We build benchtop syringe pumps and sell them, with their spares, through our own web shop. We need a linear stepper motor actuator for the plunger carriage; customers fit replacements themselves, and a unit that arrives out of adjustment comes back to us.

1. Volume is 10,000 a year. The price aim is USD 60 each, packed.
2. Stroke is 63.5 mm. We home against an end stop at half current.
3. Thrust along the rod is 230 N continuous, both ways, with short peaks of 300 N. It must hold 300 N at standstill with power on. The carriage has its own rail, so the rod sees no side load.
4. Speed is at least 25 mm/s at light load. One full step moves the rod 0.02 mm or less. Lost motion on reversal is 0.2 mm at most.
5. The rod must not turn, even with nothing attached to it.
6. It mounts on a NEMA 17 face: 22 mm pilot and four M3 threads on a 31 mm square, at least 4 mm deep. Everything ahead of the face passes through the panel's 22 mm hole.
7. The rod ends in a male M4 thread.
8. Drawn in, the tip lies no more than 90 mm ahead of the mounting face. Nothing ever reaches more than 110 mm behind it. Units stand side by side at 45 mm pitch; the other way there is 55 mm, plug not counted.
9. Our 24 V two-phase bipolar chopper driver supplies it, at 5 V a phase and 13 W in all. The panel is aluminium, 120 x 120 x 5 mm.
10. It works indoors at 5 to 50 °C for five years at 200 strokes a day, without regreasing.
11. The customer connects it by hand, without soldering, and no loose leads hang from it in the box.
12. Mass is 450 g at most.

---

## What the thrust asks of screw and motor

A full step of 0.02 mm or less at 200 steps a turn limits the lead to 4 mm. I take a 6.35 mm Acme screw with two starts and a lead of 3.175 mm: the step is 0.0159 mm, and 25 mm/s needs 472 rpm.

The lead angle is 10.3°. With greased friction of 0.12 the efficiency is (0.182 × 0.977)/(0.182 + 0.124) = 58%. So 230 N takes 230 × 3.175/(2π × 0.58) = 0.20 N m. I set the peak at 337 N, which takes 0.29 N m. Spline drag brings these to about 0.21 and 0.31 N m. The motor must give 0.35 N m running.

## Fitting the stroke between two room limits

| Choice | Taken | Alternative | Why it loses |
|---|---|---|---|
| Place of the nut | In the rotor; the screw slides through | Turning screw, nut travelling in the tube | An 18 mm nut, the stroke, guide and stud put the tip at -3.1 + 18 + 63.5 + 6.9 + 7.5 = 92.8 mm, over 90 |
| Lead | 3.175 mm | 1.5875 mm | 25 mm/s needs 945 rpm, where the driver's voltage pushes far less current |
| | | 6.35 mm | The step is 0.032 mm |
| Screw | Rolled, with a moulded nut | Ball screw | Needs only 0.13 N m, but its price works against USD 60 |
| Rotor | Two magnets, four cores | One magnet, two cores | About half the torque, 0.17 N m, against 0.21 needed |
| Keeping the rod from turning | Six ridges | Two keys | 0.3 N m at a lever of 2.35 mm puts 64 N on each key, against 21 N on each ridge |

The body is 48 mm long. Drawn in, the screw's tail stands 49.6 mm behind it, which uses room that the brief allows at the rear and saves it at the front.

## A rotor round a nut

The hollow brass shaft carries the nut in a recess 11 mm across and 18 mm long. Thrust bears on the recess's shoulder: 337 N over π/4 × (11² - 9.5²) = 24 mm² is 14 MPa. Two windows in the shaft key the nut against torque. The nut is moulded round a threaded core in self-lubricating PPS, so no thread is cut.

Fifty rotor teeth give 200 steps. The like poles of the two magnets face each other, and cores on the two sides of a magnet stand half a tooth apart. The key sits a quarter tooth off, so one sheet turned over gives that offset.

Torque depends on the air gap, which is 0.07 mm between a ground 26 mm bore and a ground 25.86 mm rotor. Each cap therefore centres itself in the stator bore by a 25.99 mm h6 spigot, and its bearing seat is H6.

## Thrust in both directions, set by one thread

The 6901 bearings have a static rating of 1460 N. I allow a quarter, 365 N, against 337 N plus 22 N of preload.

A push on the load runs back through the rear bearing, rear cap and tie screws. A pull runs through the front bearing, wave washer, thrust washer and the guide tube's M17 x 0.75 thread. The tube is also the adjuster: screwed in until the wave washer is flat, then turned back 15°, it leaves 0.75 × 15/360 = 0.03 mm of end play. A lock ring jams it. That this holds through shipping, and against the rod's 0.31 N m, isn't shown: its tightening torque must be worked out, then proved by drop and vibration tests.

## The nose: guide and stops

The acetal guide is moulded into the tube, with four 4.2 mm keys in cross holes. A collar joins screw and rod, and its flange ends the stroke on the guide going out and on the hard thrust washer coming in. At 337 N the keys see 337/(4 × 13.9) = 6 MPa in shear.

Lost motion adds up to 0.07 mm in the thread, 0.03 mm of end play and about 0.04 mm from the spline: 0.1 mm each way at a 2.35 mm lever is 0.085 rad, times 3.175/2π.

## Windings, heat and the plug

Eight coils of 0.95 ohm, four in series a phase, draw 5/3.8 = 1.3 A, or 13 W for both phases. On the panel I estimate a rise of 65 K in the winding and 35 K in the case. At 50 °C that is 115 °C for wire rated 155 °C, and 85 °C for a socket rated 105 °C. But copper that hot has 5.2 ohm, and 1.3 A then makes 18 W: both rises must be worked out for that.

The six-way socket sits on a small board on the rear insulator, under a hood of the rear cap. The plug goes in from the side: the insulator's posts take its push, and ledges in the cap keep the board from tilting. No cable moves.

## Pieces

| Piece | Material | Process and what it asks |
|---|---|---|
| End caps | Aluminium A380 | Die-cast with 1 to 2° draft; only seats, spigots, threads, front face, pilot and holes are machined |
| Stator and rotor sheets | Electrical steel M400-50A, 0.5 mm | Stamped with half-sheared pegs; end sheets pierced so that stacks end flat; bonded, then ground |
| Insulators | PA6-GF30 | Moulded, one shape for both ends |
| Hollow shaft | Brass C360 | Turned; journals, seat and bore in one chucking |
| Drive nut | PPS with PTFE and carbon fibre | Moulded in the shaft |
| Guide tube, lock ring | Aluminium 6061-T6 | Turned, anodised |
| Spline guide | Acetal | Moulded in the tube |
| Spline rod | Stainless 303 | Turned, hobbed, crests ground |
| Stop collar | Stainless 303 | Turned, tapped through |
| Thrust washer | Stainless 301, hard | Stamped |
| Terminal board, film | FR4, PET | Routed; die-cut |
| Screw, bearings, magnets, wave washer, socket, tie screws, wire | | Bought |

At 10,000 motors a year there are 620,000 stator sheets, which pays for a progressive die. Mass settles the light metals: a steel tube adds about 44 g (8.6 cm³ × 5.1 g/cm³) and zinc caps about 58 g (15 cm³ × 3.9 g/cm³), together past 450 g.

## Assembly and service

1. Bond and grind the stator, push in both insulators, wind the coils, fit the board and solder four wire ends.
2. Mould the nut in the shaft, bond on cores and magnets, grind, press on the bearings and magnetise.
3. Lay thrust washer and wave washer in the front cap; add rotor, stator and rear cap; tighten four M3 x 40 screws.
4. Join rod, collar and screw with thread locker, grease them, and run the screw into the nut from the front.
5. Slide the tube over the spline, set the end play and tighten the ring.

The customer changes the unit by four screws, a plug and the rod's M4 thread. The tie screws have low-strength locker, so the motor can be opened.

## Check against the brief

| Need | Verdict |
|---|---|
| 1 Price | Not costed; rolled screw, moulded nut and guide, cast caps and stamped sheets serve it |
| 2 Stroke, homing | Stroke 63.5 mm, stop to stop; the guide's place needs a plus-only tolerance to keep it; homing to be tested |
| 3 Thrust | To be tested: 0.21 and 0.31 N m needed of an estimated 0.35. Holding 300 N takes at most 0.15 N m of 0.42, or of about 0.21 at half current |
| 4 Speed | To be tested: 28.6 mm/s at 540 rpm, at reduced thrust |
| 4 Step, lost motion | Step met: 0.0159 mm. Lost motion about 0.14 mm when new, without the nut's moulding shrinkage; to be measured new and worn |
| 5 No turning | Met, within the spline's play |
| 6 Face | Met by the 21.98 mm pilot and 21.5 mm lock ring. Free thread missed: 4.5 mm less 0.5 for screw length and 0.25 for the stack is 3.75; the counterbores must be 0.5 mm shallower |
| 7 Rod end | Met, M4 |
| 8 Room | Met: tip at 77.4 mm; 97.6 mm behind; 42.2 mm wide, 47.9 mm over the hood |
| 9 Supply | Met cold: 5 V, 13 W; temperatures to be tested |
| 10 Life | To be tested |
| 11 Connection | Met: plug-in socket |
| 12 Mass | About 410 g by the pieces' volumes, under a tenth below the limit; to be weighed |

Trade-offs I accept, save where marked open:
- Without power the screw may run back, since 0.182 exceeds 0.124 of friction. There is no brake.
- There is no sensor, so lost steps go unseen until the next homing.
- Running into a stop at full current can bring on the holding torque of 0.42 N m and give 0.42 × 2π × 0.58/0.003175 = 480 N, above my bearing allowance. Homing must stay at half current. Open: lost steps can still cause this in use, so it needs bearings of 4 × (480 + 22) = 2008 N static rating. A current limit of 71% would spare the present ones, but leaves about 0.25 N m running, and 300 N takes 0.28.
- With the rod drawn in, the screw's tail is bare behind the motor and needs protection in the box.
- A mounting screw that enters more than 4.5 mm meets a tie screw, as an M3 x 10 does through the 5 mm panel. Open: the buyer must say which screws customers use.

design.py (build123d, millimetres) builds the pieces and their assembly, and ends with product, the parts list, where each made piece names the folder of its shop programs. Its other words: bodies: what moves as one, the first standing still; joins: how the copies of a body hold; joints: a tree, each at 0 in the pose drawn; flexible: thin and springy; stops: copies that meet at the end of a range; couples: gears, screws, belts and cables; cables: drawn only; order: each copy with the way it comes from, and how far; show: about six seconds of the product at work; stands: false if it is held, hung or bolted down; mounted: what a wall, door or bench holds; in_place: wound, tied or threaded where it sits; carries: the load of its use; yearly: how many are made in a year; spec: the ratings, loads, sizes and flows of such a product; lead: screwed in along its way; drives: what moves each axis; tools: tool points with their payload; tolerances: datums, sizes and fits that matter, by piece.

FILE: design.py
"""Captive hybrid stepper linear actuator, size 17 (42 mm), double stack, 63.5 mm stroke.

Every piece is built about its own Z, the centre line. A station is a distance along the centre line from the
mounting face, positive toward the rod's tip. The product lies on its side, with the centre line along X.
"""
from math import cos, radians, sin, tan

from build123d import *


# Frame
FRAME = 42.2
HOLE_SQUARE = 31  # NEMA 17 face
TIE_D, TIE_PITCH, TIE_LENGTH = 3, 0.5, 40  # tie screws ISO 4762
TIE_HEAD_D, TIE_HEAD, TIE_KEY, TIE_KEY_DEPTH = 5.5, 3, 2.5, 1.6
TIE_SINK_D, TIE_SINK, TIE_CLEAR_D, TIE_BOSS_WALL = 6, 3.5, 3.2, 0.6
LEAD_IN, EDGE = 0.3, 0.2

# Stator
SHEET, STATOR_SHEETS = 0.5, 62
STACK = STATOR_SHEETS * SHEET  # gauged in the die to within half a sheet; thin strip gets a sheet more
STACK_CORNER_D, STACK_EDGE_R, STACK_HOLE_D = 49.8, 1.5, 3.2
BORE_D, AIR_GAP = 26, 0.07  # bore and rotor are ground
POLES, POLE_TEETH, POLE_TOOTH_ANGLE = 8, 6, 6.9
POLE_GROOVE_W, POLE_GROOVE_DEPTH = 0.9, 0.7
POLE_ANGLE = 360 / POLES
NECK_W, SHOE_BACK, YOKE, SLOT_CORNER, SLOT_MOUTH = 3, 14.4, 19, 19.9, 1.7
DIMPLE_D, DIMPLE_H = 1.5, 0.25  # half-sheared pegs
STATOR_DIMPLE = (18.8, 11.3)

# End caps
CAP, CAP_CORNER_D, CAP_EDGE_R, CAP_DRAFT = 8.5, 53.8, 1.5, 1
POCKET, POCKET_CORNER_R, POCKET_DRAFT, CAST_R = 19.5, 1, 2, 0.8
FRONT_POCKET, REAR_POCKET = 6.3, 6.7  # depths
HUB_D, SPIGOT_D, SPIGOT = 27.6, BORE_D - 0.01, 1
SPIGOT_RELIEF = 0.25  # the hub's shoulder lies so far behind the face on the stack
PILOT_D, PILOT = 21.98, 2  # NEMA 17 pilot, 22 +0 -0.05
RECESS_D, RECESS_INNER_D, RECESS_DEPTH, RECESS_SLOPE, RECESS_R = 31.8, 23.2, 0.7, 0.2, 0.5
REAR_EDGE = 0.4
RELIEF_D, RELIEF_DEPTH, TAIL_HOLE_D = 20.5, 0.6, 8
HOOD_REACH, HOOD_W, HOOD_CHANNEL_W = 26.8, 23.6, 20.2
LEDGE_SPAN, LEDGE_PLAY, LEDGE_R = 14, 0.2, 0.5  # two ledges behind the board
KEEPER_REACH, KEEPER_W = 16, 4  # a rib behind its inner edge
BODY = STACK + 2 * CAP

# Insulators and coils
LINER, LINER_PLAY, LINER_LENGTH, LINER_DRAFT, LINER_MOUTH = 0.9, 0.05, 15, 0.6, 2.4
BED, RIM, GUARD, RIM_HEIGHT = 0.9, 19.1, 14.25, 4.2
POST_D, POST_R, POST_HEIGHT, RIB_D = 1.4, 18.9, 1.8, 1.6
COIL_GAP, COIL_BUILD, WIRE_D = 1.12, 3, 0.35
COIL_TOP = BED + COIL_BUILD
COIL_R, WIRE_PLAY, WIRE_ASIDE = (SHOE_BACK + YOKE) / 2, 0.05, 4  # a wire leaves its coil so many degrees off the pole

# Terminal board, socket and film
BOARD_T, BOARD_FROM, BOARD_TO, BOARD_W, BOARD_R = 0.8, 14.6, 26.6, 19, 1
POST_HOLE_D, PAD_X, PAD_PITCH = 1.6, 18.2, 2.8
SOCKET_X, SOCKET_WAYS, SOCKET_PITCH = 19.9, 6, 1.5  # Molex Pico-Lock 504050-0691, from its back face
SOCKET_W, SOCKET_H, SOCKET_DEPTH, SOCKET_ARM, SOCKET_WALL, SOCKET_FLOOR = 12.75, 2, 6.1, 2, 0.3, 1.4
PIN_W, PIN_T, SOCKET_TAIL = 0.4, 0.2, 0.4
FILM_T, FILM_FLAT, FILM_HOLE_D, FILM_TAB_W, FILM_PLAY = 0.2, 18.2, 30, 12, 0.4

# Rotor
ROTOR_D = BORE_D - 2 * AIR_GAP
ROTOR_TEETH, ROTOR_GROOVE_W, ROTOR_GROOVE_DEPTH, ROTOR_HOLE_D = 50, 0.95, 0.8, 14
ROTOR_DIMPLE_R, ROTOR_DIMPLES, ROTOR_PILOT_D = 9.6, 4, 3
CORE_SHEETS, MAGNET_D, MAGNET_BORE, MAGNET_T = 11, 24, 14.2, 1.5
CORE = CORE_SHEETS * SHEET
PACK = 4 * CORE + 2 * MAGNET_T
KEY_W, KEY_FLOOR, KEY_PLAY = 2, 6.3, 0.1  # all cores are turned against one flank before the adhesive sets
# Shielded ball bearing 6901: C0 is 1460 N, and a quarter of it, 365 N, bears the 337 N peak with 22 N of preload
BEARING_BORE, BEARING_D, BEARING_W = 12, 24, 6
INNER_RING_D, OUTER_RING_BORE = 15.8, 16.3
JOURNAL_D, SEAT_D = BEARING_BORE + 0.01, ROTOR_HOLE_D - 0.04
FLANGE_D, FLANGE_T, SPIGOT_GAP = 15.2, 1, 0.4
PACK_GAP = 2.5  # the cores are stacked by count: a pack of the thickest strip still clears the front bearing
PACK_FROM = BEARING_W + FLANGE_T
SHAFT = PACK_FROM + PACK + PACK_GAP + BEARING_W
SHAFT_BORE_D, NUT_D, NUT_FROM, NUT, WINDOW_D, NUT_KEYS = 9.5, 11, 10.5, 18, 4, 13
NUT_MOUTH_D, NUT_MOUTH = 7.5, 0.9
WAVE_D, WAVE_BORE, WAVE_T, WAVE_FREE, WAVES = 23.6, 20, 0.3, 0.9, 3  # drawn at its free height
END_PLAY = 0.03  # cold; the brass shaft takes up half of it when the motor is hot
WAVE_GAP = WAVE_T + END_PLAY
THRUST_D, THRUST_BORE, THRUST_T = 23.8, 7.5, 1.2
ADJUST_ROOM = 0.7  # ahead of the thrust washer: a stack that is a whole sheet short still leaves the bearings free

# Lead screw: 1/4-16 Acme, two starts, right hand
SCREW_D, SCREW_ROOT_D, NUT_BORE_D, NUT_ROOT_D = 6.35, 4.6, 4.85, 6.55
LEAD, STARTS, FLANK, BACKLASH = 3.175, 2, 14.5, 0.07
PITCH = LEAD / STARTS
PITCH_D = SCREW_D - PITCH / 2
SCREW, SCREW_STUD, SCREW_TAIL_D = 82, 6, 4.4
COLLAR_D, COLLAR_T, SLEEVE_D, SLEEVE = 10, 1.5, 6.5, 12.5

# Guide tube, lock ring and guide
TUBE_END, TUBE_D, TUBE_BORE_D, TUBE_EDGE = 69.1, 18.8, 12, 0.5
TUBE_ROOM_D, TUBE_ROOM = 14, 64
TUBE_COLLAR_D, TUBE_COLLAR_FROM, TUBE_COLLAR_TO = 20.6, 6.5, 9
ROOT_D, ROOT_PITCH, ROOT_RELIEF_D = 17, 0.75, 15.8  # M17 x 0.75
DOG_D, DOG = 16, 1  # a plain pilot ahead of the thread
MOUTH_D = ROOT_D + LEAD_IN  # where both inside threads are countersunk
RING_D, RING_T, NOTCH_W, NOTCH_DEPTH = 21.5, 3.3, 2.6, 1.2
NOTCHES = 3
GUIDE_KEY_D, GUIDE_KEY_BACK, GUIDE_SUNK = 4.2, 3.9, LEAD_IN
GUIDE_KEYS = 4
FLARE, FLARE_PLAY = 1, 0.6  # the guide's lead-in
SPANNER_W, SPANNER_LENGTH, SPANNER_DEPTH, SPANNER_ANGLE = 3.2, 6.1, 1.2, 45
NOSE_TURN, RING_TURN = -11, 67  # where the two threads come tight

# Spline rod
SPLINE_D, SPLINE_ROOT_D, RIDGES, FLUTE_R, SPLINE_PLAY = 6.35, 4.7, 6, 1, 0.1  # hobbed, not cold-drawn
FLUTE_CENTRE = SPLINE_ROOT_D / 2 + FLUTE_R
FLUTE_BELOW, FLUTE_ASIDE = SPLINE_D / 2 - FLUTE_CENTRE * cos(radians(180 / RIDGES)), FLUTE_CENTRE * sin(radians(180 / RIDGES))
RIDGE_R = (FLUTE_BELOW ** 2 + FLUTE_ASIDE ** 2 - FLUTE_R ** 2) / (2 * (FLUTE_R + FLUTE_BELOW))  # tangent to the flutes
RIDGE_CENTRE = SPLINE_D / 2 - RIDGE_R
SPLINE, SPLINE_EDGE = 71.5, 0.5
TIP_D, TIP_PITCH, TIP, TIP_NECK_D, TIP_NECK = 4, 0.7, 7.5, 3.1, 1.1  # M4 at both ends
STROKE, OUT = 63.5, 43.6  # the whole travel, and how far the rod stands out

# Stations
STACK_REAR = -CAP - STACK
PACK_REAR = STACK_REAR + SPIGOT + SPIGOT_GAP
SHAFT_REAR = PACK_REAR - PACK_FROM
SHAFT_FRONT = SHAFT_REAR + SHAFT
TUBE_ROOT = SHAFT_FRONT + WAVE_GAP + THRUST_T
GUIDE_REAR = TUBE_ROOT + COLLAR_T + STROKE
COLLAR_REAR = TUBE_ROOT + OUT
BOARD_REAR = STACK_REAR - RIM_HEIGHT - BOARD_T
TIP_END = COLLAR_REAR + COLLAR_T + SPLINE + TIP
TUBE = TUBE_END - TUBE_ROOT
GUIDE = TUBE_END - GUIDE_SUNK - GUIDE_REAR
FRONT_SEAT = CAP + TUBE_ROOT + ADJUST_ROOM  # depths of the bearing seats, from the caps' inner faces
REAR_SEAT = STACK_REAR - SHAFT_REAR
HEIGHT = FRAME / 2

UP = (Align.CENTER, Align.CENTER, Align.MIN)


def polar(r, angle):
    return r * cos(radians(angle)), r * sin(radians(angle))


TIE_HOLES = [(sx * HOLE_SQUARE / 2, sy * HOLE_SQUARE / 2) for sx, sy in ((1, 1), (-1, 1), (-1, -1), (1, -1))]
STATOR_DIMPLES = [(sx * x, sy * y) for x, y in (STATOR_DIMPLE, STATOR_DIMPLE[::-1]) for sx in (1, -1) for sy in (1, -1)]
ROTOR_PILOTS = [polar(ROTOR_DIMPLE_R, k * 360 / ROTOR_DIMPLES) for k in range(ROTOR_DIMPLES)]
ROTOR_DIMPLE_SPOTS = [polar(ROTOR_DIMPLE_R, (k + 0.5) * 360 / ROTOR_DIMPLES) for k in range(ROTOR_DIMPLES)]
BOARD_POSTS = [polar(POST_R, side * POLE_ANGLE / 2) for side in (1, -1)]
SOCKET_PINS = [(SOCKET_X, (k - (SOCKET_WAYS - 1) / 2) * SOCKET_PITCH) for k in range(SOCKET_WAYS)]
COIL_PADS = [(PAD_X, (k - 1.5) * PAD_PITCH) for k in range(4)]


def half_section(*points):
    """A face through (radius, z) points, to be revolved about Z."""
    with BuildSketch(Plane.XZ) as section:
        Polygon(*points, align=None)
    return section.sketch


def frame_outline(corner_d, edge_r):
    """The square frame with its corners cut back to a circle."""
    with BuildSketch() as outline:
        Rectangle(FRAME, FRAME)
        Circle(corner_d / 2, mode=Mode.INTERSECT)
        fillet([v for v in outline.vertices() if abs(v.X) > 1 and abs(v.Y) > 1], edge_r)
    return outline.sketch


def octagon(flat):
    """An octagon with a flat behind each pole, that far from the centre line."""
    with BuildSketch() as outline:
        RegularPolygon(flat, POLES, major_radius=False, rotation=POLE_ANGLE / 2)
    return outline.sketch


def slot_outline(inset=0):
    """The winding slot between the first two poles, made smaller all round by inset."""
    with BuildSketch() as slot:
        add(octagon(YOKE - inset))
        add(octagon(SHOE_BACK + inset), mode=Mode.SUBTRACT)
        reach = SLOT_CORNER - inset
        apex = (NECK_W / 2 + inset) / sin(radians(POLE_ANGLE / 2))
        half = (reach - apex) * tan(radians(POLE_ANGLE / 2))
        Polygon((apex, 0), (reach, -half), (reach, half), align=None, rotation=POLE_ANGLE / 2, mode=Mode.INTERSECT)
    return slot.sketch


def toothed_bore(d=BORE_D):
    """The bore, with five grooves in each pole."""
    with BuildSketch() as bore:
        Circle(d / 2)
        for k in range(POLE_TEETH - 1):
            with PolarLocations(BORE_D / 2, POLES, (k + 1 - POLE_TEETH / 2) * POLE_TOOTH_ANGLE):
                SlotOverall(2 * POLE_GROOVE_DEPTH, POLE_GROOVE_W)
    return bore.sketch


def stator_outline():
    """Yoke, eight poles of six teeth, and the four tie holes."""
    with BuildSketch() as outline:
        add(frame_outline(STACK_CORNER_D, STACK_EDGE_R))
        add(toothed_bore(), mode=Mode.SUBTRACT)
        with PolarLocations(0, POLES):
            add(slot_outline(), mode=Mode.SUBTRACT)
        with PolarLocations(SHOE_BACK, POLES, POLE_ANGLE / 2):
            Rectangle(YOKE - SHOE_BACK, SLOT_MOUTH, mode=Mode.SUBTRACT)
        with Locations(*TIE_HOLES):
            Circle(STACK_HOLE_D / 2, mode=Mode.SUBTRACT)
    return outline.sketch


def rotor_outline(d=ROTOR_D):
    """Fifty teeth, a quarter of a tooth off the key: a core that is turned over stands half a tooth on."""
    with BuildSketch() as outline:
        Circle(d / 2)
        with PolarLocations(ROTOR_D / 2, ROTOR_TEETH, 360 / ROTOR_TEETH / 4):
            SlotOverall(2 * ROTOR_GROOVE_DEPTH, ROTOR_GROOVE_W, mode=Mode.SUBTRACT)
        with Locations(*ROTOR_PILOTS):
            Circle(ROTOR_PILOT_D / 2, mode=Mode.SUBTRACT)
        Circle(ROTOR_HOLE_D / 2, mode=Mode.SUBTRACT)
        with Locations((KEY_FLOOR + 2 * KEY_PLAY, 0)):
            Rectangle(ROTOR_HOLE_D / 2 - KEY_FLOOR, KEY_W - KEY_PLAY, align=(Align.MIN, Align.CENTER))
    return outline.sketch


def interlocked_sheet(outline, dimples):
    """A lamination whose half-sheared pegs locate it in the pits of the next; bonding varnish holds the stack."""
    with BuildPart() as sheet:
        extrude(outline, SHEET, dir=(0, 0, 1))
        with Locations(*dimples):
            Cylinder(DIMPLE_D / 2, DIMPLE_H, align=UP, mode=Mode.SUBTRACT)
        with Locations(*[(x, y, SHEET) for x, y in dimples]):
            Cylinder(DIMPLE_D / 2, DIMPLE_H, align=UP)
    return sheet.part


def end_sheet(outline, dimples):
    """The last lamination of a stack: pierced for the pegs, so that the stack ends flat."""
    with BuildPart() as sheet:
        extrude(outline, SHEET, dir=(0, 0, 1))
        with Locations(*dimples):
            Hole(DIMPLE_D / 2)
    return sheet.part


def make_stator_sheet():
    return interlocked_sheet(stator_outline(), STATOR_DIMPLES)


def make_stator_end_sheet():
    return end_sheet(stator_outline(), STATOR_DIMPLES)


def make_rotor_sheet():
    return interlocked_sheet(rotor_outline(), ROTOR_DIMPLE_SPOTS)


def make_rotor_end_sheet():
    return end_sheet(rotor_outline(), ROTOR_DIMPLE_SPOTS)


def cap_block(hood, start=0, end=CAP):
    """The outside of an end cap, from the face on the stack outward."""
    with BuildPart() as block:
        with BuildSketch(Plane.XY.offset(start)) as outline:
            add(frame_outline(CAP_CORNER_D, CAP_EDGE_R))
            if hood:
                with Locations((HOOD_REACH / 2, 0)):
                    RectangleRounded(HOOD_REACH, HOOD_W, CAST_R)
        extrude(amount=end - start, taper=CAP_DRAFT)
        if hood:
            chamfer(block.faces().sort_by(Axis.Z)[-1].edges(), REAR_EDGE)
    return block.part


def cap_pocket(hood, start=0):
    """The room for the coil heads round the bearing hub, and for the board under the hood."""
    floor, ledge = REAR_POCKET if hood else FRONT_POCKET, RIM_HEIGHT + BOARD_T + LEDGE_PLAY
    lean = tan(radians(POCKET_DRAFT))
    with BuildPart() as pocket:
        with BuildSketch(Plane.XY.offset(start)):
            add(octagon(POCKET))
        extrude(amount=floor - start)
        draft(pocket.faces().filter_by(Plane.XY, reverse=True), Plane.XY.offset(start), POCKET_DRAFT)
        fillet(pocket.edges().filter_by(Plane.XY, reverse=True), POCKET_CORNER_R)
        fillet(pocket.faces().sort_by(Axis.Z)[-1].edges(), CAST_R)
        if hood:
            # The board lies on the insulator's rim; the ledges back it outside the rim, the keeper inside
            with BuildSketch(Plane.YZ) as channel:
                side = [(HOOD_CHANNEL_W / 2, start), (HOOD_CHANNEL_W / 2 - (ledge - start) * lean, ledge), (LEDGE_SPAN / 2, ledge),
                        (LEDGE_SPAN / 2 - LEAD_IN, floor)]
                Polygon(*side, *[(-y, z) for y, z in reversed(side)], align=None)
                fillet([v for v in channel.vertices() if v.Y > start + 1 and abs(abs(v.X) - LEDGE_SPAN / 2) > 0.1], LEDGE_R)
            extrude(amount=HOOD_REACH + CAST_R)
            with BuildSketch(Plane.XY.offset(ledge)):
                RectangleRounded(KEEPER_REACH, KEEPER_W, CAST_R, align=(Align.MIN, Align.CENTER))
            extrude(amount=CAP - ledge, taper=-POCKET_DRAFT, mode=Mode.SUBTRACT)
            # A boss closes each tie screw's counterbore toward the coils; the head bears on the solid corner
            boss, height = TIE_SINK_D / 2 + TIE_BOSS_WALL, TIE_SINK + TIE_BOSS_WALL
            with Locations(*[(x, y, CAP - height) for x, y in TIE_HOLES]):
                Cone(boss, boss + height * lean, height, align=UP, mode=Mode.SUBTRACT)
        with BuildSketch(Plane.XZ) as hub:
            root = HUB_D / 2 + (floor - start) * lean
            Polygon((0, start), (HUB_D / 2, start), (root, floor), (POCKET, floor), (POCKET, CAP), (0, CAP), align=None)
            fillet(hub.vertices().sort_by_distance((root, floor, 0))[0], CAST_R)
        revolve(axis=Axis.Z, mode=Mode.SUBTRACT)
    return pocket.part


def spigot_section():
    """The step that centres a cap in the stator's bore."""
    r = SPIGOT_D / 2
    return half_section((0, -SPIGOT), (r - LEAD_IN, -SPIGOT), (r, LEAD_IN - SPIGOT), (r, 0), (0, 0))


def spigot_relief_section():
    """Sets the hub's shoulder back, so that the spigot's round root clears the stator's teeth and the cap seats on its rim."""
    r, past = SPIGOT_D / 2, HUB_D / 2 + LEAD_IN
    return half_section((r, 0), (past, 0), (past, SPIGOT_RELIEF), (r, SPIGOT_RELIEF))


def recess_section(top=CAP):
    """The ring-shaped recess round the pilot, left as cast."""
    inner, outer, floor = RECESS_INNER_D / 2, RECESS_D / 2, CAP - RECESS_DEPTH
    run = RECESS_SLOPE * (top - CAP) / RECESS_DEPTH
    with BuildSketch(Plane.XZ) as section:
        Polygon((inner - run, top), (inner + RECESS_SLOPE, floor), (outer - RECESS_SLOPE, floor), (outer + run, top), align=None)
        fillet(section.vertices().group_by(Axis.Y)[0], RECESS_R)
    return section.sketch


def make_front_cap():
    """Painted black; the mounting face and the pilot are turned bright afterwards."""
    seat, thread, mouth, pilot, top = BEARING_D / 2, ROOT_D / 2, MOUTH_D / 2, PILOT_D / 2, CAP + PILOT
    with BuildPart() as cap:
        add(cap_block(hood=False))
        add(cap_pocket(hood=False), mode=Mode.SUBTRACT)
        revolve(spigot_section(), Axis.Z)
        revolve(spigot_relief_section(), Axis.Z, mode=Mode.SUBTRACT)
        revolve(half_section((0, CAP), (pilot, CAP), (pilot, top - LEAD_IN), (pilot - LEAD_IN, top), (0, top)), Axis.Z)
        revolve(recess_section(), Axis.Z, mode=Mode.SUBTRACT)
        # Seat of the 6901 bearing and its washers, then the tube's thread
        revolve(half_section((0, -SPIGOT), (seat + LEAD_IN, -SPIGOT), (seat, LEAD_IN - SPIGOT), (seat, FRONT_SEAT),
                             (thread, FRONT_SEAT), (thread, top + thread - mouth), (mouth, top), (0, top)), Axis.Z, mode=Mode.SUBTRACT)
        # M3 right through: tie screws from behind, the user's screws from the front
        with Locations(*[(x, y, CAP) for x, y in TIE_HOLES]):
            CounterSinkHole(TIE_D / 2, TIE_D / 2 + LEAD_IN / 2, counter_sink_angle=90)
    return cap.part


def make_rear_cap():
    seat, relief, tail, floor = BEARING_D / 2, RELIEF_D / 2, TAIL_HOLE_D / 2, REAR_SEAT + RELIEF_DEPTH
    with BuildPart() as cap:
        add(cap_block(hood=True))
        add(cap_pocket(hood=True), mode=Mode.SUBTRACT)
        revolve(spigot_section(), Axis.Z)
        revolve(spigot_relief_section(), Axis.Z, mode=Mode.SUBTRACT)
        # Seat of the 6901 bearing, a relief behind its inner ring, and the way out for the screw's tail
        revolve(half_section((0, -SPIGOT), (seat + LEAD_IN, -SPIGOT), (seat, LEAD_IN - SPIGOT), (seat, REAR_SEAT), (relief, REAR_SEAT),
                             (relief, floor), (tail, floor), (tail, CAP), (0, CAP)), Axis.Z, mode=Mode.SUBTRACT)
        with Locations(*[(x, y, CAP) for x, y in TIE_HOLES]):
            CounterBoreHole(TIE_CLEAR_D / 2, TIE_SINK_D / 2, TIE_SINK)
            CounterSinkHole(TIE_SINK_D / 2, TIE_SINK_D / 2 + LEAD_IN, TIE_SINK, counter_sink_angle=90)
    return cap.part


def slot_core():
    """The inside of one slot liner with its mouth, narrowing from the rim's top to the liner's end."""
    lean = tan(radians(LINER_DRAFT))
    top, bottom = RIM_HEIGHT, -LINER_LENGTH
    with BuildPart() as core:
        loft([Pos(0, 0, z) * slot_outline(LINER_PLAY + LINER - z * lean) for z in (top, bottom)], ruled=True)
        with BuildSketch(Plane.YZ.rotated((0, 0, POLE_ANGLE / 2))):
            Polygon(*[(side * (LINER_MOUTH / 2 + z * lean), z) for side, z in ((-1, bottom), (1, bottom), (1, top), (-1, top))], align=None)
        extrude(amount=(SHOE_BACK + SLOT_CORNER) / 2)
        # A rib up the slot's corner carries the post
        with Locations((*polar(POST_R, POLE_ANGLE / 2), bottom)):
            Cone(RIB_D / 2 + (top - bottom) * lean, RIB_D / 2, top - bottom, align=UP, mode=Mode.SUBTRACT)
    return core.part


def make_insulator():
    """Lines the eight slots from one end; a bed on each pole, between a guard and the rim, carries the coil's head."""
    lean = tan(radians(LINER_DRAFT))
    with BuildPart() as insulator:
        extrude(octagon(RIM), RIM_HEIGHT, taper=LINER_DRAFT)
        loft([Pos(0, 0, z) * octagon(GUARD + z * lean) for z in (0, RIM_HEIGHT)], ruled=True, mode=Mode.SUBTRACT)
        liner = loft([Pos(0, 0, z) * slot_outline(LINER_PLAY - z * lean) for z in (0, -LINER_LENGTH)], ruled=True, mode=Mode.PRIVATE)
        with PolarLocations(0, POLES):
            add(liner)
            add(slot_core(), mode=Mode.SUBTRACT)
        with BuildSketch(Plane.XZ) as way:
            inner, outer = SHOE_BACK + LINER_PLAY + LINER, YOKE - LINER_PLAY - LINER
            Polygon((inner - BED * lean, BED), (outer + BED * lean, BED), (outer + RIM_HEIGHT * lean, RIM_HEIGHT),
                    (inner - RIM_HEIGHT * lean, RIM_HEIGHT), align=None)
        bed = extrude(amount=NECK_W, both=True, mode=Mode.PRIVATE)
        with PolarLocations(0, POLES):
            add(bed, mode=Mode.SUBTRACT)
        # The winder draws the links behind a post at each corner; at the rear, two of these carry the terminal board
        with Locations((0, 0, RIM_HEIGHT)), PolarLocations(POST_R, POLES, POLE_ANGLE / 2):
            Cylinder(POST_D / 2, POST_HEIGHT, align=UP)
        chamfer(insulator.edges().group_by(Axis.Z)[-1], LEAD_IN)
    return insulator.part


def make_coil():
    """51 turns of 0.315 mm enamelled wire round one pole, along X; z = 0 is the middle of the stack."""
    width, length = NECK_W + 2 * COIL_GAP, STACK + 2 * BED
    with BuildPart() as coil:
        with BuildSketch(Plane.YZ.offset(SHOE_BACK + COIL_GAP)):
            RectangleRounded(width + 2 * COIL_BUILD, length + 2 * COIL_BUILD, COIL_BUILD)
            Rectangle(width, length, mode=Mode.SUBTRACT)
        extrude(amount=YOKE - SHOE_BACK - 2 * COIL_GAP)
    return coil.part


def make_terminal_board():
    with BuildPart() as board:
        with BuildSketch():
            with Locations((BOARD_FROM, 0)):
                RectangleRounded(BOARD_TO - BOARD_FROM, BOARD_W, BOARD_R, align=(Align.MIN, Align.CENTER))
            with Locations(*BOARD_POSTS):
                Circle(POST_HOLE_D / 2, mode=Mode.SUBTRACT)
        extrude(amount=BOARD_T)
    return board.part


def make_socket():
    """Molex 504050-0691: side entry, keyed, with a latch at each side; surface-mounted, so nothing passes through the board at z = 0."""
    floor, mouth, inside = SOCKET_X + SOCKET_FLOOR, SOCKET_X + SOCKET_DEPTH, SOCKET_W - 2 * SOCKET_ARM
    outward = (Align.MIN, Align.CENTER, Align.MIN)
    with BuildPart() as socket:
        with Locations((SOCKET_X, 0)):
            Box(SOCKET_DEPTH, SOCKET_W, SOCKET_H, align=outward)
        with Locations((floor, 0, SOCKET_WALL)):
            Box(mouth - floor, inside, SOCKET_H - 2 * SOCKET_WALL, align=outward, mode=Mode.SUBTRACT)
        with Locations((mouth - SOCKET_ARM, 0)):
            Box(SOCKET_ARM, inside, SOCKET_H, align=outward, mode=Mode.SUBTRACT)
        with Locations(*[(floor, y, (SOCKET_H - PIN_T) / 2) for x, y in SOCKET_PINS]):
            Box(SOCKET_ARM, PIN_W, PIN_T, align=outward)
        with Locations(*[(x - SOCKET_TAIL, y) for x, y in SOCKET_PINS]):
            Box(SOCKET_TAIL, PIN_W, PIN_T, align=outward)
    return socket.part


def film_outline():
    with BuildSketch() as outline:
        add(octagon(FILM_FLAT))
        Rectangle(BOARD_TO, FILM_TAB_W, align=(Align.MIN, Align.CENTER))
        fillet(outline.vertices(), BOARD_R)
        Circle(FILM_HOLE_D / 2, mode=Mode.SUBTRACT)
        RectangleRounded(KEEPER_REACH + FILM_PLAY, KEEPER_W + 2 * FILM_PLAY, CAST_R, align=(Align.MIN, Align.CENTER), mode=Mode.SUBTRACT)
        with Locations(*TIE_HOLES):
            Circle(TIE_SINK_D / 2 + TIE_BOSS_WALL + FILM_PLAY, mode=Mode.SUBTRACT)
    return outline.sketch


def make_film():
    """Keeps the coil ends and the solder side of the board off the rear cap."""
    with BuildPart() as film:
        extrude(film_outline(), FILM_T, dir=(0, 0, 1))
    return film.part


def shaft_profile():
    """(radius, z) along the outside of the hollow shaft, from its rear end."""
    journal, seat, flange, shoulder = JOURNAL_D / 2, SEAT_D / 2, FLANGE_D / 2, SHAFT - BEARING_W
    return [(journal - LEAD_IN, 0), (journal, LEAD_IN), (journal, BEARING_W), (flange, BEARING_W), (flange, PACK_FROM), (seat, PACK_FROM),
            (seat, shoulder - LEAD_IN), (seat - LEAD_IN, shoulder), (journal, shoulder), (journal, SHAFT - LEAD_IN), (journal - LEAD_IN, SHAFT)]


def make_hollow_shaft():
    bore = SHAFT_BORE_D / 2
    with BuildPart() as shaft:
        revolve(half_section(*shaft_profile(), (bore + LEAD_IN, SHAFT), (bore, SHAFT - LEAD_IN), (bore, LEAD_IN), (bore + LEAD_IN, 0)), Axis.Z)
        # The recess takes the nut's thrust, the two windows its torque
        with Locations((0, 0, NUT_FROM)):
            Cylinder(NUT_D / 2, NUT, align=UP, mode=Mode.SUBTRACT)
        with Locations((0, 0, NUT_FROM + NUT / 2)):
            Cylinder(WINDOW_D / 2, FLANGE_D, rotation=(90, 0, 0), mode=Mode.SUBTRACT)
        # Keyway for the rotor cores
        with Locations((KEY_FLOOR, 0, 0)):
            Box(FLANGE_D, KEY_W, SHAFT, align=(Align.MIN, Align.CENTER, Align.MIN), mode=Mode.SUBTRACT)
    return shaft.part


def groove_width(d, inside):
    """Width of the Acme groove at diameter d, in the screw or inside the nut."""
    return (PITCH + BACKLASH) / 2 + (PITCH_D - d if inside else d - PITCH_D) * tan(radians(FLANK))


def thread_turn(root_d, open_d, inside):
    """One turn of an Acme groove, from z = 0 on +X."""
    root, mouth = groove_width(root_d, inside) / 2, groove_width(open_d, inside) / 2
    with BuildPart() as turn:
        with BuildLine() as path:
            Helix(LEAD, LEAD, PITCH_D / 2)
        sweep(half_section((root_d / 2, -root), (open_d / 2, -mouth), (open_d / 2, mouth), (root_d / 2, root)), path.line, is_frenet=True)
    return turn.part


def nut_bore_section():
    """The thread's core, with a lead-in at each end."""
    bore, mouth = NUT_BORE_D / 2, NUT_MOUTH_D / 2
    return half_section((0, 0), (mouth, 0), (bore, NUT_MOUTH), (bore, NUT - NUT_MOUTH), (mouth, NUT), (0, NUT))


def make_drive_nut():
    """Moulded in the shaft's recess round a polished threaded core; its two keys end just inside the windows."""
    with BuildPart() as nut:
        Cylinder(NUT_D / 2, NUT, align=UP)
        with Locations((0, 0, NUT / 2)):
            Cylinder(WINDOW_D / 2, NUT_KEYS, rotation=(90, 0, 0))
        revolve(nut_bore_section(), Axis.Z, mode=Mode.SUBTRACT)
        groove = thread_turn(NUT_ROOT_D, NUT_BORE_D - LEAD_IN, inside=True)
        for k in range(-STARTS - 1, int(NUT / PITCH) + 2):
            with Locations((0, 0, k * PITCH)):
                add(groove, mode=Mode.SUBTRACT)
    return nut.part


def stud_profile(length):
    """(radius, distance from the end) of an M4 stud with its neck."""
    tip, neck = TIP_D / 2, TIP_NECK_D / 2
    return [(neck, 0), (tip, tip - neck), (tip, length - TIP_NECK), (neck, length - TIP_NECK), (neck, length)]


def make_lead_screw():
    """A length of rolled and burnished screw, from its chamfered tail to the standard M4 end."""
    r, tail, end = SCREW_D / 2, SCREW_TAIL_D / 2, SCREW + SCREW_STUD
    with BuildPart() as screw:
        revolve(half_section((0, 0), (tail, 0), (r, r - tail), (r, SCREW), (0, SCREW)), Axis.Z)
        groove = thread_turn(SCREW_ROOT_D, SCREW_D + LEAD_IN, inside=False)
        turns = [(0, 0, k * PITCH) for k in range(-STARTS - 1, int(SCREW / PITCH) + 2)]
        for k in range(2 * STARTS):
            with Locations(*turns[k::2 * STARTS]):
                add(groove, mode=Mode.SUBTRACT)
        revolve(half_section((0, end), *[(radius, end - z) for radius, z in stud_profile(SCREW_STUD)], (0, SCREW)), Axis.Z)
    return screw.part


def spline_section(play=0):
    """Six round ridges with round flutes between them; a flute lies on +X."""
    half = 180 / RIDGES

    def blend(flute_angle, side):
        flute, ridge = Vector(polar(FLUTE_CENTRE, flute_angle)), Vector(polar(RIDGE_CENTRE, flute_angle + side * half))
        return ridge + (flute - ridge).normalized() * (RIDGE_R + play)

    with BuildSketch() as section:
        with BuildLine():
            for angle in [2 * half * k for k in range(RIDGES)]:
                ThreePointArc(blend(angle, -1), polar(SPLINE_ROOT_D / 2 + play, angle), blend(angle, 1))
                ThreePointArc(blend(angle, 1), polar(SPLINE_D / 2 + play, angle + half), blend(angle + 2 * half, -1))
        make_face()
    return section.sketch


def rod_end_profile():
    """(radius, distance from the end) of each end of the rod: an M4 stud, its neck, and the spline's chamfer."""
    r = SPLINE_D / 2
    return [*stud_profile(TIP), (r - SPLINE_EDGE, TIP), (r + SPLINE_EDGE, TIP + 2 * SPLINE_EDGE)]


def make_spline_rod():
    """Alike at both ends: one stud takes the load, the other is screwed into the stop collar with thread locker."""
    length = SPLINE + 2 * TIP
    end = rod_end_profile()
    with BuildPart() as rod:
        extrude(spline_section(), length, dir=(0, 0, 1))
        revolve(half_section((0, 0), *end, *[(r, length - z) for r, z in reversed(end)], (0, length)), Axis.Z, mode=Mode.INTERSECT)
    return rod.part


def washer(outer_d, bore_d, thickness):
    with BuildPart() as ring:
        with BuildSketch():
            Circle(outer_d / 2)
            Circle(bore_d / 2, mode=Mode.SUBTRACT)
        extrude(amount=thickness)
    return ring.part


def collar_profile():
    """(radius, z) along the outside of the stop collar; z = 0 is the flange's rear face."""
    sleeve, flange = SLEEVE_D / 2, COLLAR_D / 2
    return [(sleeve - LEAD_IN, -SLEEVE), (sleeve, LEAD_IN - SLEEVE), (sleeve, 0), (flange, 0), (flange, COLLAR_T - EDGE), (flange - EDGE, COLLAR_T)]


def make_stop_collar():
    """Tapped M4 right through: it joins screw and rod, whose shoulders seat on its ends; its flange ends the stroke."""
    tap, sink = TIP_D / 2, LEAD_IN / 2
    with BuildPart() as collar:
        revolve(half_section(*collar_profile(), (tap + sink, COLLAR_T), (tap, COLLAR_T - sink), (tap, sink - SLEEVE), (tap + sink, -SLEEVE)), Axis.Z)
    return collar.part


def make_thrust_washer():
    """Hard strip: it passes the tube's pressure to the wave washer, and stops the collar at the motor's stall force."""
    return washer(THRUST_D, THRUST_BORE, THRUST_T)


def make_ring_magnet():
    """Bonded by its faces; its bore stays dry and clear of the brass shaft, which grows when the motor is hot."""
    return washer(MAGNET_D, MAGNET_BORE, MAGNET_T)


def bearing_ring(outer_d, bore_d):
    with BuildPart() as ring:
        add(washer(outer_d, bore_d, BEARING_W))
        chamfer([e for e in ring.edges().filter_by(GeomType.CIRCLE) if round(2 * e.radius) in (BEARING_BORE, BEARING_D)], LEAD_IN)
    return ring.part


def make_bearing_inner_ring():
    return bearing_ring(INNER_RING_D, BEARING_BORE)


def make_bearing_outer_ring():
    return bearing_ring(BEARING_D, OUTER_RING_BORE)


def make_wave_washer():
    """Three waves; it preloads both bearings, and is set within the end play of flat, so that a pull meets solid steel."""
    rise, span = WAVE_FREE - WAVE_T, 360 / WAVES
    with BuildPart() as spring:
        with BuildLine():
            rims = [Spline(*[(*polar(d / 2, span * k / 12), rise * (1 - cos(radians(30 * k))) / 2) for k in range(13)],
                           tangents=[(0, 1, 0), (*polar(1, span + 90), 0)]) for d in (WAVE_BORE, WAVE_D)]
        wave = extrude(Face.make_surface_from_curves(*rims), WAVE_T, dir=(0, 0, 1), mode=Mode.PRIVATE)
        with PolarLocations(0, WAVES):
            add(wave)
    return spring.part


def make_tie_screw():
    """ISO 4762 M3: it holds by 4 mm, with thread locker, and leaves the 4.5 mm of a NEMA 17 face to the user."""
    r, head = TIE_D / 2, TIE_HEAD_D / 2
    with BuildPart() as screw:
        revolve(half_section((0, -TIE_LENGTH), (r - LEAD_IN, -TIE_LENGTH), (r, LEAD_IN - TIE_LENGTH), (r, 0), (head, 0), (head, TIE_HEAD - LEAD_IN),
                             (head - LEAD_IN, TIE_HEAD), (0, TIE_HEAD)), Axis.Z)
        with BuildSketch(Plane.XY.offset(TIE_HEAD)):
            RegularPolygon(TIE_KEY / 2, 6, major_radius=False)
        extrude(amount=-TIE_KEY_DEPTH, mode=Mode.SUBTRACT)
    return screw.part


def tube_profile():
    """(radius, z) along the outside of the tube, from its threaded root."""
    dog, thread, relief, collar, r = DOG_D / 2, ROOT_D / 2, ROOT_RELIEF_D / 2, TUBE_COLLAR_D / 2, TUBE_D / 2
    thread_end, collar_from, collar_to = PILOT + RING_T - TUBE_ROOT, TUBE_COLLAR_FROM - TUBE_ROOT, TUBE_COLLAR_TO - TUBE_ROOT
    return [(dog - LEAD_IN, 0), (dog, LEAD_IN), (dog, DOG), (thread, DOG + thread - dog), (thread, thread_end), (relief, thread_end),
            (relief, collar_from), (collar - EDGE, collar_from), (collar, collar_from + EDGE), (collar, collar_to - LEAD_IN),
            (collar - LEAD_IN, collar_to), (r, collar_to), (r, TUBE - TUBE_EDGE), (r - TUBE_EDGE, TUBE)]


def make_guide_tube():
    bore, room = TUBE_BORE_D / 2, TUBE_ROOM_D / 2
    with BuildPart() as tube:
        revolve(half_section(*tube_profile(), (bore + LEAD_IN, TUBE), (bore, TUBE - LEAD_IN), (bore, TUBE_ROOM + (room - bore) / tan(radians(70))),
                             (room, TUBE_ROOM), (room, 0)), Axis.Z)
        # Two cross holes, which the guide's plastic fills
        with Locations((0, 0, TUBE - GUIDE_KEY_BACK)), PolarLocations(0, GUIDE_KEYS // 2, SPANNER_ANGLE, 180):
            Cylinder(GUIDE_KEY_D / 2, TUBE_COLLAR_D, rotation=(0, 90, 0), mode=Mode.SUBTRACT)
        # Two slots for the spanner that sets the end play
        for side in (1, -1):
            with BuildSketch(Plane(origin=(side * (TUBE_D / 2 - SPANNER_DEPTH), 0, TUBE), x_dir=(0, 0, 1), z_dir=(side, 0, 0))):
                SlotOverall(2 * SPANNER_LENGTH, SPANNER_W)
            extrude(amount=2 * SPANNER_DEPTH, mode=Mode.SUBTRACT)
    return tube.part


def guide_bore():
    """The spline's way through the guide; it flares at the rear, where it finds the ridges and turns them into line."""
    with BuildPart() as bore:
        loft([spline_section(FLARE_PLAY), Pos(0, 0, FLARE) * spline_section(SPLINE_PLAY)], ruled=True)
        extrude(Pos(0, 0, FLARE) * spline_section(SPLINE_PLAY), GUIDE - FLARE, dir=(0, 0, 1))
    return bore.part


def make_spline_guide():
    """Moulded in the tube's nose; four keys, flush in the cross holes, take the screw's torque."""
    with BuildPart() as guide:
        with Locations((0, 0, TUBE_END - GUIDE_KEY_BACK - GUIDE_REAR)), PolarLocations(0, GUIDE_KEYS // 2, angular_range=180):
            Cylinder(GUIDE_KEY_D / 2, TUBE_COLLAR_D, rotation=(0, 90, 0))
        Cylinder(TUBE_D / 2, GUIDE, align=UP, mode=Mode.INTERSECT)
        Cylinder(TUBE_BORE_D / 2, GUIDE, align=UP)
        add(guide_bore(), mode=Mode.SUBTRACT)
    return guide.part


def make_lock_ring():
    """Jams against the pilot once the tube has set the end play."""
    with BuildPart() as ring:
        add(washer(RING_D, ROOT_D, RING_T))
        chamfer(ring.edges().filter_by(GeomType.CIRCLE).sort_by(SortBy.RADIUS)[:2], (MOUTH_D - ROOT_D) / 2)
        chamfer(ring.edges().filter_by(GeomType.CIRCLE).sort_by(SortBy.RADIUS)[-2:], EDGE)
        with PolarLocations(RING_D / 2 - NOTCH_DEPTH, NOTCHES):
            Box(2 * NOTCH_DEPTH, NOTCH_W, RING_T, align=(Align.MIN, Align.CENTER, Align.MIN), mode=Mode.SUBTRACT)
    return ring.part


def at(station, turn=0, over=False):
    """A place on the centre line, turned about it; over: facing the rear. A piece's X points to the far side."""
    return Location(Plane.YZ) * Pos(0, HEIGHT, station) * Rot(0, 0, turn) * Rot(180 if over else 0, 0, 0)


def point(x, y, station):
    return [round(station, 3), round(x, 3), round(HEIGHT + y, 3)]


def way(x, y, along):
    return [round(along, 3), round(x, 3), round(y, 3)]


# The four cores from the rear: where each begins, and whether it is turned over
CORES = [(PACK_REAR, False), (PACK_REAR + 2 * CORE + MAGNET_T, True), (PACK_REAR + 3 * CORE + MAGNET_T, True), (PACK_REAR + PACK - CORE, False)]
MAGNETS = [PACK_REAR + CORE, PACK_REAR + 3 * CORE + MAGNET_T]
BEARINGS = [SHAFT_REAR, SHAFT_FRONT - BEARING_W]
NUT_REAR = SHAFT_REAR + NUT_FROM
SCREW_REAR = COLLAR_REAR - SLEEVE - SCREW
SCREW_TURN = (SCREW_REAR - NUT_REAR - PITCH / 2) / LEAD * 360 % 180  # its ridges lie in the nut's grooves


def core_sheet(start, over, k):
    return at(start + (-k if over else k) * SHEET, over=over)

if __name__ == "__main__":
    stator_sheet, rotor_sheet, rotor_end_sheet = make_stator_sheet(), make_rotor_sheet(), make_rotor_end_sheet()
    insulator, coil, magnet, tie_screw = make_insulator(), make_coil(), make_ring_magnet(), make_tie_screw()
    inner_ring, outer_ring = make_bearing_inner_ring(), make_bearing_outer_ring()
    assembly = Compound(children=[
        at(-CAP) * make_front_cap(),  # Front cap-1
        at(STACK_REAR, over=True) * make_rear_cap(),  # Rear cap-1
        *[at(STACK_REAR + k * SHEET) * stator_sheet for k in range(STATOR_SHEETS - 1)],  # Stator sheet
        at(-CAP - SHEET) * make_stator_end_sheet(),  # Stator end sheet-1
        at(-CAP) * insulator,  # Insulator-1
        at(STACK_REAR, over=True) * insulator,  # Insulator-2
        *[at(-BODY / 2, k * POLE_ANGLE) * coil for k in range(POLES)],  # Coil
        at(BOARD_REAR) * make_terminal_board(),  # Terminal board-1
        at(BOARD_REAR + BOARD_T) * make_socket(),  # Socket-1
        at(STACK_REAR - REAR_POCKET) * make_film(),  # Film-1
        *[at(TIE_SINK - BODY, over=True) * Pos(x, y) * tie_screw for x, y in TIE_HOLES],  # Tie screw
        at(SHAFT_REAR) * make_hollow_shaft(),  # Hollow shaft-1
        at(NUT_REAR) * make_drive_nut(),  # Drive nut-1
        *[core_sheet(start, over, k) * rotor_sheet for start, over in CORES for k in range(CORE_SHEETS - 1)],  # Rotor sheet
        *[core_sheet(start, over, CORE_SHEETS - 1) * rotor_end_sheet for start, over in CORES],  # Rotor end sheet
        *[at(station) * magnet for station in MAGNETS],  # Ring magnet
        *[at(station) * inner_ring for station in BEARINGS],  # Bearing inner ring
        *[at(station) * outer_ring for station in BEARINGS],  # Bearing outer ring
        at(SHAFT_FRONT - (WAVE_FREE - WAVE_GAP) / 2) * make_wave_washer(),  # Wave washer-1
        at(TUBE_ROOT - THRUST_T) * make_thrust_washer(),  # Thrust washer-1
        at(TUBE_ROOT, NOSE_TURN + SPANNER_ANGLE) * make_guide_tube(),  # Guide tube-1
        at(GUIDE_REAR, NOSE_TURN) * make_spline_guide(),  # Spline guide-1
        at(PILOT, RING_TURN) * make_lock_ring(),  # Lock ring-1
        at(SCREW_REAR, SCREW_TURN) * make_lead_screw(),  # Lead screw-1
        at(COLLAR_REAR) * make_stop_collar(),  # Stop collar-1
        at(COLLAR_REAR + COLLAR_T - TIP, NOSE_TURN) * make_spline_rod(),  # Spline rod-1
    ])


def copies(name, count):
    return [f"{name}-{k + 1}" for k in range(count)]


def thread(male, d, pitch, start, end, x=0, y=0):
    return {"male": male, "d": d, "pitch": pitch, "from": [x, y, start], "to": [x, y, end]}


def put(names, side, travel):
    return {"put": names, "from": [side, 0, 0], "travel": travel}


def wire(*stops):
    """A run of the winding's own wire through (place, direction) stops."""
    return {"d": WIRE_D, "finish": "copper", "through": [["frame", place, direction] for place, direction in stops]}


def stop(end, x, y, height, heading, climb=0):
    """A wire's place, so high over one end of the stack, and its direction."""
    return point(x, y, -BODY / 2 + end * (STACK / 2 + height)), way(*polar(1, heading), end * climb)


def on_coil(end, pole, sense, leaving):
    """Where a wire that runs round the centre line in that sense leaves a coil's head (1), or lands on it (-1)."""
    angle = pole * POLE_ANGLE + sense * leaving * WIRE_ASIDE
    return stop(end, *polar(COIL_R, angle), COIL_TOP + WIRE_D / 2, pole * POLE_ANGLE + sense * (90 - leaving * POLE_ANGLE / 2), leaving * 0.3)


def behind_post(end, pole, sense, height):
    """Two stops round the back of the post that follows a pole."""
    x, y = polar(POST_R, (pole + sense / 2) * POLE_ANGLE)
    wraps = [(polar((POST_D + WIRE_D) / 2 + WIRE_PLAY, angle), angle) for angle in (pole * POLE_ANGLE, (pole + sense) * POLE_ANGLE)]
    return [stop(end, x + dx, y + dy, height, angle + sense * 90) for (dx, dy), angle in wraps]


def link(pole):
    """From a coil to the next of its phase, drawn tight behind two posts at the front end; one phase lies on the other."""
    height = RIM_HEIGHT + (pole % 2 + 0.5) * WIRE_D + WIRE_PLAY
    return wire(on_coil(FRONT, pole, 1, 1), *behind_post(FRONT, pole, 1, height), *behind_post(FRONT, pole + 1, 1, height), on_coil(FRONT, pole + 2, 1, -1))


def outer_end(side, pad):
    """An end of phase A: from the coil next to the board, over the board's side and round its post, flat on to an open pad."""
    height = RIM_HEIGHT + BOARD_T + WIRE_D / 2
    edge = stop(REAR, BOARD_FROM + BOARD_R / 2, side * BOARD_W / 2, height + WIRE_PLAY, -side * POLE_ANGLE / 2)
    return wire(on_coil(REAR, side, -side, 1), edge, *behind_post(REAR, side, -side, height + WIRE_PLAY), stop(REAR, *COIL_PADS[pad], height, -side * 90))


def inner_end(side, pad):
    """An end of phase B: out of the slot beside the first coil, between two guards and over the board's inner edge on to an open pad."""
    height, slot = RIM_HEIGHT + BOARD_T + WIRE_D / 2, side * POLE_ANGLE / 2
    flank = stop(REAR, COIL_R, side * (NECK_W / 2 + COIL_GAP + COIL_BUILD + WIRE_D / 2), BED, 180, 1)
    rising = stop(REAR, *polar(SHOE_BACK + LINER, slot), RIM_HEIGHT, 180 + slot, 9)
    edge = stop(REAR, *polar(SHOE_BACK + 1.5 * LINER, slot - side * WIRE_ASIDE), height + WIRE_D, -side * POLE_ANGLE)
    return wire(flank, rising, edge, stop(REAR, *COIL_PADS[pad], height, -side * POLE_ANGLE))


def fit(size, d, z, angle=0):
    """The tolerance of a round face, by a point on it."""
    return {"at": [*(round(v, 3) for v in polar(d / 2, angle)), z], "size": size}


def stacked(sheets, side):
    return [{"put": sheets[:1]}, *[put([sheet], side, 5) for sheet in sheets[1:]]]


STATOR = [*copies("Stator sheet", STATOR_SHEETS - 1), "Stator end sheet-1"]
CORE_COPIES = [[*copies("Rotor sheet", 4 * (CORE_SHEETS - 1))[k * (CORE_SHEETS - 1):(k + 1) * (CORE_SHEETS - 1)], f"Rotor end sheet-{k + 1}"] for k in range(4)]
COILS = copies("Coil", POLES)
FRONT, REAR = 1, -1
GREASE = "PTFE-thickened synthetic grease, NLGI 2, for 150 C"

product = {
    "name": "Captive stepper linear actuator, 42 mm, 63.5 mm stroke",
    "yearly": 10000,
    "pieces": {
        "Front cap": {"folder": "front_cap", "material": "aluminium A380", "finish": "black paint", "inside": "aluminium",
                      "threads": [thread(False, ROOT_D, ROOT_PITCH, CAP + PILOT, FRONT_SEAT), *[thread(False, TIE_D, TIE_PITCH, CAP, 0, x, y) for x, y in TIE_HOLES]]},
        "Rear cap": {"folder": "rear_cap", "material": "aluminium A380", "finish": "black paint"},
        # Only the outside of the finished stack is painted, not each sheet
        "Stator sheet": {"folder": "stator_sheet", "material": "electrical steel M400-50A", "finish": "#2a2628 paint"},
        "Stator end sheet": {"folder": "stator_end_sheet", "material": "electrical steel M400-50A", "finish": "#2a2628 paint"},
        "Insulator": {"folder": "insulator", "material": "PA6-GF30", "finish": "white plastic"},
        # Only the wire is bought; the maker winds each coil in place on its pole
        "Coil": {"bought": "enamelled copper wire 0.315 mm, solderable, class F 155 C, coil of 51 turns, 0.95 ohm 1.3 A", "material": "copper", "finish": "copper", "grams": 3},
        "Terminal board": {"folder": "terminal_board", "material": "FR4", "finish": "green plastic"},
        "Socket": {"bought": "Molex Pico-Lock 504050-0691 connector socket, 6 ways, 3 A 150 V, 105 C", "material": "PA6", "finish": "black plastic", "grams": 0.3},
        "Film": {"folder": "film", "material": "PET", "finish": "clear"},
        "Tie screw": {"bought": f"ISO4762 M{TIE_D}x{TIE_LENGTH}", "finish": "zinc steel"},
        "Hollow shaft": {"folder": "hollow_shaft", "material": "brass C360", "finish": "brass"},
        "Drive nut": {"folder": "drive_nut", "material": "PPS-GF40", "grade": "PPS with 15% PTFE and 30% carbon fibre, self-lubricating", "finish": "dark grey plastic"},
        "Rotor sheet": {"folder": "rotor_sheet", "material": "electrical steel M400-50A", "finish": "steel"},
        "Rotor end sheet": {"folder": "rotor_end_sheet", "material": "electrical steel M400-50A", "finish": "steel"},
        # Magnetised in the ground rotor, with their like poles facing each other
        "Ring magnet": {"bought": "NdFeB N35SH ring magnet 24 x 14.2 x 1.5, axial", "finish": "nickel", "grams": 3.4},
        "Bearing inner ring": {"bought": "BEARING 6901", "grams": 3},
        "Bearing outer ring": {"bought": "BEARING 6901", "grams": 8},
        "Wave washer": {"bought": "wave spring washer 20 x 23.6 x 0.3, free height 0.9, 22 N at 0.33", "material": "spring steel", "finish": "blackened steel", "grams": 0.3, "flexible": True},
        "Thrust washer": {"folder": "thrust_washer", "material": "stainless spring steel 301", "finish": "stainless steel"},
        "Guide tube": {"folder": "guide_tube", "material": "aluminium 6061-T6", "finish": "black anodised",
                       "threads": [thread(True, ROOT_D, ROOT_PITCH, DOG, PILOT + RING_T - TUBE_ROOT)]},
        "Spline guide": {"folder": "spline_guide", "material": "acetal (POM)", "finish": "white plastic"},
        "Lock ring": {"folder": "lock_ring", "material": "aluminium 6061-T6", "finish": "black anodised",
                      "threads": [thread(False, ROOT_D, ROOT_PITCH, 0, RING_T)]},
        "Lead screw": {"bought": "rolled and burnished lead screw 1/4-16 Acme, 2 starts, lead 3.175, 82 long, with standard end M4 x 6", "material": "stainless steel 303",
                       "finish": "stainless steel", "grams": 16, "threads": [thread(True, TIP_D, TIP_PITCH, SCREW + SCREW_STUD, SCREW + TIP_NECK)]},
        "Stop collar": {"folder": "stop_collar", "material": "stainless steel 303", "finish": "stainless steel",
                        "threads": [thread(False, TIP_D, TIP_PITCH, COLLAR_T, -SLEEVE)]},
        "Spline rod": {"folder": "spline_rod", "material": "stainless steel 303", "finish": "stainless steel",
                       "threads": [thread(True, TIP_D, TIP_PITCH, 0, TIP - TIP_NECK), thread(True, TIP_D, TIP_PITCH, SPLINE + 2 * TIP, SPLINE + TIP + TIP_NECK)]},
    },
    "bodies": {
        "frame": ["Front cap-1"],
        "rotor": ["Hollow shaft-1", "Drive nut-1", *sum(CORE_COPIES, []), *copies("Ring magnet", 2), *copies("Bearing inner ring", 2)],
        "rod": ["Spline rod-1", "Stop collar-1", "Lead screw-1"],
    },
    "joins": [
        *[[a, b, "glue"] for stack in (STATOR, *CORE_COPIES) for a, b in zip(stack, stack[1:])],  # baked bonding varnish
        *[[sheet, "Hollow shaft-1", "glue"] for sheet in sum(CORE_COPIES, [])],  # retaining adhesive
        *[["Ring magnet-1", core[-1], "glue"] for core in CORE_COPIES[:2]],  # heat-cured epoxy, before the rotor is magnetised
        *[["Ring magnet-2", core[0], "glue"] for core in CORE_COPIES[2:]],
        *[[ring, "Hollow shaft-1", "press"] for ring in copies("Bearing inner ring", 2)],
        *[[coil, insulator, "tie"] for coil in COILS for insulator in copies("Insulator", 2)],
        ["Drive nut-1", "Hollow shaft-1", "overmould"],
        ["Spline guide-1", "Guide tube-1", "overmould"],
        ["Terminal board-1", "Insulator-2", "glue"],
        ["Socket-1", "Terminal board-1", "solder"],
        ["Film-1", "Rear cap-1", "glue"],
        *[[stud, "Stop collar-1", "glue"] for stud in ("Spline rod-1", "Lead screw-1")],  # high-strength thread locker, since a push tends to unscrew the studs
        *[[screw, "Front cap-1", "glue"] for screw in copies("Tie screw", 4)],  # low-strength thread locker, which a key undoes
    ],
    # These fits keep the rotor centred in its air gap
    "tolerances": {
        **{cap: {"features": [fit("h6", SPIGOT_D, (LEAD_IN - SPIGOT) / 2), fit("H6", BEARING_D, BEARING_W / 2)]} for cap in ("Front cap", "Rear cap")},
        **{sheet: {"features": [fit("H6", BORE_D, SHEET / 2, POLE_TOOTH_ANGLE / 2)]} for sheet in ("Stator sheet", "Stator end sheet")},
        **{sheet: {"features": [fit("h6", ROTOR_D, SHEET / 2, -360 / ROTOR_TEETH / 4)]} for sheet in ("Rotor sheet", "Rotor end sheet")},
    },
    "joints": [
        {"name": "rotor", "type": "hinge", "on": "frame", "moves": "rotor", "at": point(0, 0, -BODY / 2), "axis": [1, 0, 0]},
        {"name": "stroke", "type": "slide", "on": "frame", "moves": "rod", "at": point(0, 0, TUBE_END), "axis": [1, 0, 0], "range": [-OUT, STROKE - OUT]},
    ],
    "couples": [{"follows": "rotor", "drive": "stroke", "ratio": -360 / LEAD, "between": ["Drive nut-1", "Lead screw-1"], "starts": STARTS}],
    "stops": [
        {"joint": "stroke", "at": -OUT, "between": ["Stop collar-1", "Thrust washer-1"]},
        {"joint": "stroke", "at": STROKE - OUT, "between": ["Stop collar-1", "Spline guide-1"]},
    ],
    # Greased, the nut's friction is about 0.12: with the spline's drag 230 N takes 0.21 N m and 337 N takes 0.31, of the motor's 0.35.
    # The top speed, 540 rpm, is reached at a lower thrust. The driver homes on a stop at half current, which stays under the peak.
    "drives": [{"joint": "stroke", "by": ["Stator sheet-31", "Rotor sheet-12"], "rated": 230, "peak": 337, "speed": 28.6, "brake": False}],
    "tools": [{"on": "Spline rod-1", "at": point(0, 0, TIP_END), "payload_kg": 23}],
    # Supply: an outside chopper driver, 24 V, gives each phase 1.3 A (5 V across its 3.8 ohm) through the socket, rated 3 A a pin.
    # The rating holds on a metal mounting plate (aluminium, 120 x 120 x 5 or more): the winding then rises 65 K and the case 35 K
    # at most, so that at 55 C wire (155 C) and socket (105 C) stay within theirs. At rest the driver halves the current.
    # Phase A: pin 1, pad 1, coils 8, 6, 4 and 2 in series with alternating sense, pad 4, pin 6.
    # Phase B: pin 4, pad 3, coils 1, 3, 5 and 7 likewise, back down the slot beside coil 1, pad 2, pin 3.
    # There is no brake, encoder or switch: steps are counted, and the host's stop circuit cuts the driver.
    "cables": [
        *[link(pole) for pole in range(POLES - 1)],
        outer_end(side=-1, pad=0),
        inner_end(side=-1, pad=1),
        inner_end(side=1, pad=2),
        outer_end(side=1, pad=3),
    ],
    "order": [
        {"group": "stator", "steps": [
            *stacked(STATOR, FRONT),  # stacked to height in the die; then baked, ground and painted
            put(["Insulator-1"], FRONT, 25),
            put(["Insulator-2"], REAR, 25),
            {"put": COILS, "in_place": "wound"},
            {"group": "board", "steps": [{"put": ["Terminal board-1"]}, put(["Socket-1"], FRONT, 10)]},
            put(["@board"], REAR, 15),  # the four ends are laid on its pads and soldered through their enamel
        ]},
        *[{"group": f"core {k + 1}", "steps": stacked(sheets, REAR if over else FRONT)} for k, (sheets, (start, over)) in enumerate(zip(CORE_COPIES, CORES))],
        {"group": "rotor", "steps": [
            {"put": ["Hollow shaft-1"]},
            put(["Drive nut-1"], FRONT, SHAFT),
            *[put([name], FRONT, SHAFT) for name in ("@core 1", "Ring magnet-1", "@core 2", "@core 3", "Ring magnet-2", "@core 4")],
            put(["Bearing inner ring-1", "Bearing outer ring-1"], REAR, 10),
            put(["Bearing inner ring-2", "Bearing outer ring-2"], FRONT, 10),
        ]},
        {"group": "rear cap", "steps": [{"put": ["Rear cap-1"]}, put(["Film-1"], FRONT, 15)]},
        {"group": "rod", "steps": [{"put": ["Spline rod-1"]}, put(["Stop collar-1"], REAR, 12), put(["Lead screw-1"], REAR, 12)]},
        {"group": "tube", "steps": [{"put": ["Guide tube-1"]}, put(["Spline guide-1"], FRONT, 10), put(["Lock ring-1"], REAR, 15)]},
        {"put": ["Front cap-1"]},
        put(["Thrust washer-1"], REAR, 15),
        put(["Wave washer-1"], REAR, 15),
        put(["@rotor"], REAR, 15),
        put(["@stator"], REAR, 50),
        put(["@rear cap"], REAR, 15),
        put(copies("Tie screw", 4), REAR, 50),
        {**put(["@rod"], FRONT, 60), "lead": LEAD, "at": point(0, 0, 0), "grease": f"0.3 g on screw and nut, and a film on the spline: {GREASE}"},
        # The tube is screwed in until the wave washer is flat (0.1 N m), turned back 15 degrees for the end play, and held there
        put(["@tube"], FRONT, 130),
    ],
    "show": [
        {"move": {"stroke": STROKE - OUT}, "seconds": 0.9},
        {"move": {"stroke": -OUT}, "seconds": 2.8},
        {"move": {"stroke": 0}, "seconds": 2},
    ],
    "stands": False,
    "mounted": ["Front cap-1"],
    # Held by the energised motor, with 0.17 N m at most of its 0.42; at a lead angle of 10 degrees the screw alone may run back
    "carries": [{"on": ["Spline rod-1"], "newtons": 330, "way": [-1, 0, 0]}],
    "spec": {
        "grams": 386,
        "size": [None, None, FRAME],
        "mates": [["Front cap-1", "NEMA 17"], ["Spline rod-1", "M4"]],
        "volts": 5,
        "watts": 13,
        "work": [{"drive": "rotor", "by": "motor", "out": "stroke", "travel": STROKE, "newtons": 230, "rated": 350}],
    },
}
